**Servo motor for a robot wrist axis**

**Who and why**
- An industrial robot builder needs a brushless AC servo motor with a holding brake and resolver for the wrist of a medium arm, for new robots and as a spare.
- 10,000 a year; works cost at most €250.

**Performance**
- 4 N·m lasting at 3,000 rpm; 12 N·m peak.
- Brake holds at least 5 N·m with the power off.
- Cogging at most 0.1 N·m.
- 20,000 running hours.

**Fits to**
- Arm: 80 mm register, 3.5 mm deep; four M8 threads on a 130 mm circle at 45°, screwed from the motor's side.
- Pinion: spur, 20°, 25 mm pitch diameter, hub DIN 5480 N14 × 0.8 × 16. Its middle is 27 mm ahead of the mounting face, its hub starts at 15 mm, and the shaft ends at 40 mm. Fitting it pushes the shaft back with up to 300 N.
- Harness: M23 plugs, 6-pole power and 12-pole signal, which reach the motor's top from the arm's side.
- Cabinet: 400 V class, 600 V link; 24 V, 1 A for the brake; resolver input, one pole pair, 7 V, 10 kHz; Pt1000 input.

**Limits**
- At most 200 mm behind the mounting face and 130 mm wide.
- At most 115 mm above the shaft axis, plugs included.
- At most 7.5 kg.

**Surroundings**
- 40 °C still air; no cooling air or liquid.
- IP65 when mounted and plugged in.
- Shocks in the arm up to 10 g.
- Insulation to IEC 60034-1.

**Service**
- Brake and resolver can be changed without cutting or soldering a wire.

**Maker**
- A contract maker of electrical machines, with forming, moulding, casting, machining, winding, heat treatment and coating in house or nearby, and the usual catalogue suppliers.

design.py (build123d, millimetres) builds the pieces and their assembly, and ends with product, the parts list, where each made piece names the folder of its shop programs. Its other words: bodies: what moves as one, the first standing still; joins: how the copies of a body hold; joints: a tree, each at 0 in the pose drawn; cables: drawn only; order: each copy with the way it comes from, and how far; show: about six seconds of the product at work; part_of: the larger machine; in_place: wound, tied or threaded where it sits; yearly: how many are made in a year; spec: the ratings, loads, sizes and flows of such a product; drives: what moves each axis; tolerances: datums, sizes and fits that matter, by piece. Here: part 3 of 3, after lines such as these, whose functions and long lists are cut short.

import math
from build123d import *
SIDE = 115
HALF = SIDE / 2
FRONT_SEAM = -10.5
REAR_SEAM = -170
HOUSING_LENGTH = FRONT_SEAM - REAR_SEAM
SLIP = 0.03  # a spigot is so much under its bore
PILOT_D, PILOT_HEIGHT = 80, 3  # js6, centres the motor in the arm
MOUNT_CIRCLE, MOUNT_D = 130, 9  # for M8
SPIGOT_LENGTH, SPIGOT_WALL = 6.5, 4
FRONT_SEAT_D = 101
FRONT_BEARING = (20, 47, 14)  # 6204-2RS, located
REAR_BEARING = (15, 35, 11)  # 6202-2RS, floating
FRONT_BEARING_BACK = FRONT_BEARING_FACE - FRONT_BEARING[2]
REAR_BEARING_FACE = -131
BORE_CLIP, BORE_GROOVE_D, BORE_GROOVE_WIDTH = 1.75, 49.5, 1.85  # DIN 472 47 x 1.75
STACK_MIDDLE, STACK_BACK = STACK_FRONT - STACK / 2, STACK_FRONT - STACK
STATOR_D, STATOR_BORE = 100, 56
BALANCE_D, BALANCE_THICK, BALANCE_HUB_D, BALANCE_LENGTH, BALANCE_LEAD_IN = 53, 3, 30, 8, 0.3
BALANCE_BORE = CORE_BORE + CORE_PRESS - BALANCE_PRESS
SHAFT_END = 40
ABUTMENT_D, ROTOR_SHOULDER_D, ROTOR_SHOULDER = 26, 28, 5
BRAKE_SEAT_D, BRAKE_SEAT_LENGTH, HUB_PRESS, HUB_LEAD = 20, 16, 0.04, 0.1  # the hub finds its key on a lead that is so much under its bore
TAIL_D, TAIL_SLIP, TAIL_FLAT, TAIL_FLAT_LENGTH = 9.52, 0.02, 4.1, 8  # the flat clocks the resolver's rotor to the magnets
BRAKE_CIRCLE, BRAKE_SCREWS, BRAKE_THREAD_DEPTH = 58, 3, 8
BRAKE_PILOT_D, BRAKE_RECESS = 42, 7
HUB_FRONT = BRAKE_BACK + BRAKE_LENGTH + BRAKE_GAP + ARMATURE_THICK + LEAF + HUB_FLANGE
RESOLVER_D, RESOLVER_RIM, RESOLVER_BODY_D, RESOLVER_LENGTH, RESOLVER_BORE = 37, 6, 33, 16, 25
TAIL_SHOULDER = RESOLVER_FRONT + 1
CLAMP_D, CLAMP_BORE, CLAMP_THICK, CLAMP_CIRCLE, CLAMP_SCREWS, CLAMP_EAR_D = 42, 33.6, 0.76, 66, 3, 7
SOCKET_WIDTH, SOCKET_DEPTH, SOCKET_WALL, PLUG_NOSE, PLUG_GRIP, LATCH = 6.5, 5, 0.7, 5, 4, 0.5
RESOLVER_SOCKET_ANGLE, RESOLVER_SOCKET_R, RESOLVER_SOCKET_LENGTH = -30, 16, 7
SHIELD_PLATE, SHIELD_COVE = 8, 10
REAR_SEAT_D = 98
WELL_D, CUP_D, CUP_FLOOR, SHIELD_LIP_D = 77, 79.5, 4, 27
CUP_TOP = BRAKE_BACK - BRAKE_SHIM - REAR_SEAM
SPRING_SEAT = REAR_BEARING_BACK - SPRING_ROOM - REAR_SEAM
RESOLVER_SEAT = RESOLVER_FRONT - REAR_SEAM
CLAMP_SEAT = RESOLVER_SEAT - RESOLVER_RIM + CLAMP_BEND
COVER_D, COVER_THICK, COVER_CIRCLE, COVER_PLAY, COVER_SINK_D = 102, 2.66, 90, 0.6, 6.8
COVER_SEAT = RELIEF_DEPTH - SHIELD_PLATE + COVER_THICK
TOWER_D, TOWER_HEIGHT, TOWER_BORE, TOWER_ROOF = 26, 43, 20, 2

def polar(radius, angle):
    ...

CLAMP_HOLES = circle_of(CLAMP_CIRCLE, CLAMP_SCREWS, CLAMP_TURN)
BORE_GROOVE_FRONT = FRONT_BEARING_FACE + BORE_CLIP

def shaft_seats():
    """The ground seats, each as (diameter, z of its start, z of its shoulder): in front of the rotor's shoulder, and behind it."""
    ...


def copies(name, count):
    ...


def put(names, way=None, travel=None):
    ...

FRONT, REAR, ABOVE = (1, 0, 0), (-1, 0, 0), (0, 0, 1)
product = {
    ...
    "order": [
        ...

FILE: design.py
        # Both plugs are passed through the window while the shield still stands 35 off
        put("@shield", REAR, 65),
        put(copies("Shield screw", 4), REAR, 25),
        put("Brake plug-1", REAR, 35),
        put("Resolver rotor-1", REAR, 32),
        put("Resolver washer-1", REAR, 15),
        put("Resolver screw-1", REAR, 25),
        put(["Resolver stator-1", "Resolver socket-1"], REAR, 32),
        put("Resolver clamp-1", REAR, 25),
        {"put": ["Resolver plug-1"], "path": [[0, *polar(PLUG_NOSE + 1, RESOLVER_SOCKET_ANGLE)], [-20, 0, 0]]},
        # With the brake released and direct current through two phases, the resolver's stator is turned to zero, and then clamped
        put(copies("Clamp screw", CLAMP_SCREWS), REAR, 30),
        put("Cover O-ring-1", REAR, 10),
        put("Rear cover-1", REAR, 10),
        put(copies("Cover screw", 4), REAR, 15),
        put("Warning label-1", (0, -1, 0), 10),
        put(["Warning label-2", "Rating label-1"], ABOVE, 10),
    ],
    "show": [{"move": {"shaft": 180}, "seconds": 1}, {"move": {"shaft": -180}, "seconds": 1.5}, {"move": {"shaft": 900}, "seconds": 2, "steady": True}, {"move": {"shaft": 0}, "seconds": 1.5}],
    # From the front bearing to the resolver, the spring and the cover, the lengths add up to 0.3 either way at worst
    "tolerances": {
        "Housing": {"general": "ISO 2768-mK", "datums": [[HALF - 3, 0, 0], [FRONT_SEAT_D / 2, 0, -SPIGOT_LENGTH]], "features": [
            {"at": [FRONT_SEAT_D / 2, 0, -SPIGOT_LENGTH], "size": "H7"},
            {"at": [STATOR_D / 2, 0, STACK_MIDDLE - FRONT_SEAM], "size": "JS6", "position": 0.04},
            {"at": [REAR_SEAT_D / 2, 0, SPIGOT_LENGTH - HOUSING_LENGTH], "size": "H7", "position": 0.04},
            {"at": [HALF - 3, 0, -HOUSING_LENGTH], "place": 0.05}]},
        "Front flange": {"general": "ISO 2768-mK", "datums": [[HALF - 5, 0, 0], [PILOT_D / 2, 0, 1]], "features": [
            {"at": [PILOT_D / 2, 0, 1], "size": "js6"},
            {"at": [FRONT_BEARING[1] / 2, 0, FRONT_BEARING_BACK / 2], "size": "H6", "position": 0.04},
            {"at": [(FRONT_SEAT_D - SLIP) / 2, 0, FRONT_SEAM - 1], "size": "h6", "position": 0.04},
            {"at": [(FRONT_BEARING[1] + BORE_GROOVE_D) / 4, 0, BORE_GROOVE_FRONT], "place": 0.03},
            {"at": [HALF - 3, 0, FRONT_SEAM], "place": 0.03}]},
        "Rear shield": {"general": "ISO 2768-mK", "datums": [[HALF - 3, 0, 0], [(REAR_SEAT_D - SLIP) / 2, 0, 1]], "features": [
            {"at": [(REAR_SEAT_D - SLIP) / 2, 0, 1], "size": "h6"},
            {"at": [REAR_BEARING[1] / 2, 0, CUP_TOP], "size": "H6", "position": 0.03},
            {"at": [RESOLVER_D / 2, 0, RESOLVER_SEAT - 2], "size": "H7", "position": 0.03},
            {"at": [(BRAKE_PILOT_D - SLIP) / 2, 0, CUP_TOP + 3], "size": "h7", "position": 0.04},
            {"at": [BRAKE_CIRCLE / 2, 0, CUP_TOP], "place": 0.05},
            {"at": [SHIELD_LIP_D / 2 + 2, 0, SPRING_SEAT], "place": 0.05},
            {"at": [SHIELD_LIP_D / 2 + 2, 0, RESOLVER_SEAT], "place": 0.03},
            {"at": [CLAMP_HOLES[0][0], CLAMP_HOLES[0][1] - 2.5, CLAMP_SEAT], "place": 0.03},
            {"at": [COVER_D / 2 - 2, 0, COVER_SEAT], "place": 0.05}]},
        "Shaft": {"general": "ISO 2768-mK", "datums": [[ABUTMENT_D / 2 - 1, 0, FRONT_BEARING_BACK], [shaft_seats()[0][1][0] / 2, 0, FRONT_BEARING_BACK / 2]], "features": [
            *[{"at": [seat / 2, 0, (start + end) / 2], "size": "js5", "position": 0.02} for seats in shaft_seats() for seat, start, end in seats],
            {"at": [BRAKE_SEAT_D / 2 + 1, 0, HUB_FRONT], "place": 0.05},
            {"at": [REAR_BEARING[0] / 2 + 1, 0, REAR_BEARING_FACE], "place": 0.05},
            {"at": [TAIL_D / 2 + 1, 0, TAIL_SHOULDER], "place": 0.05}]},
        "Balance plate": {"general": "ISO 2768-mK", "features": [{"at": [BALANCE_BORE / 2, 0, BALANCE_LENGTH / 2], "size": "JS6"}]},
    },
    "spec": {
        "size": [SHAFT_END - REAR_SEAM + SHIELD_PLATE, SIDE, SIDE + TOWER_HEIGHT],
        "grams": 6500,
        "volts": 400, "watts": 1260, "ip": 65, "rpm": 3000,  # watts at the shaft; IP65 when mounted and plugged in
        "mates": [["Front flange-1", f"PCD {MOUNT_CIRCLE}"]],
        "loads": [{"joint": "shaft", "newton_metres": 12}],
    },
}
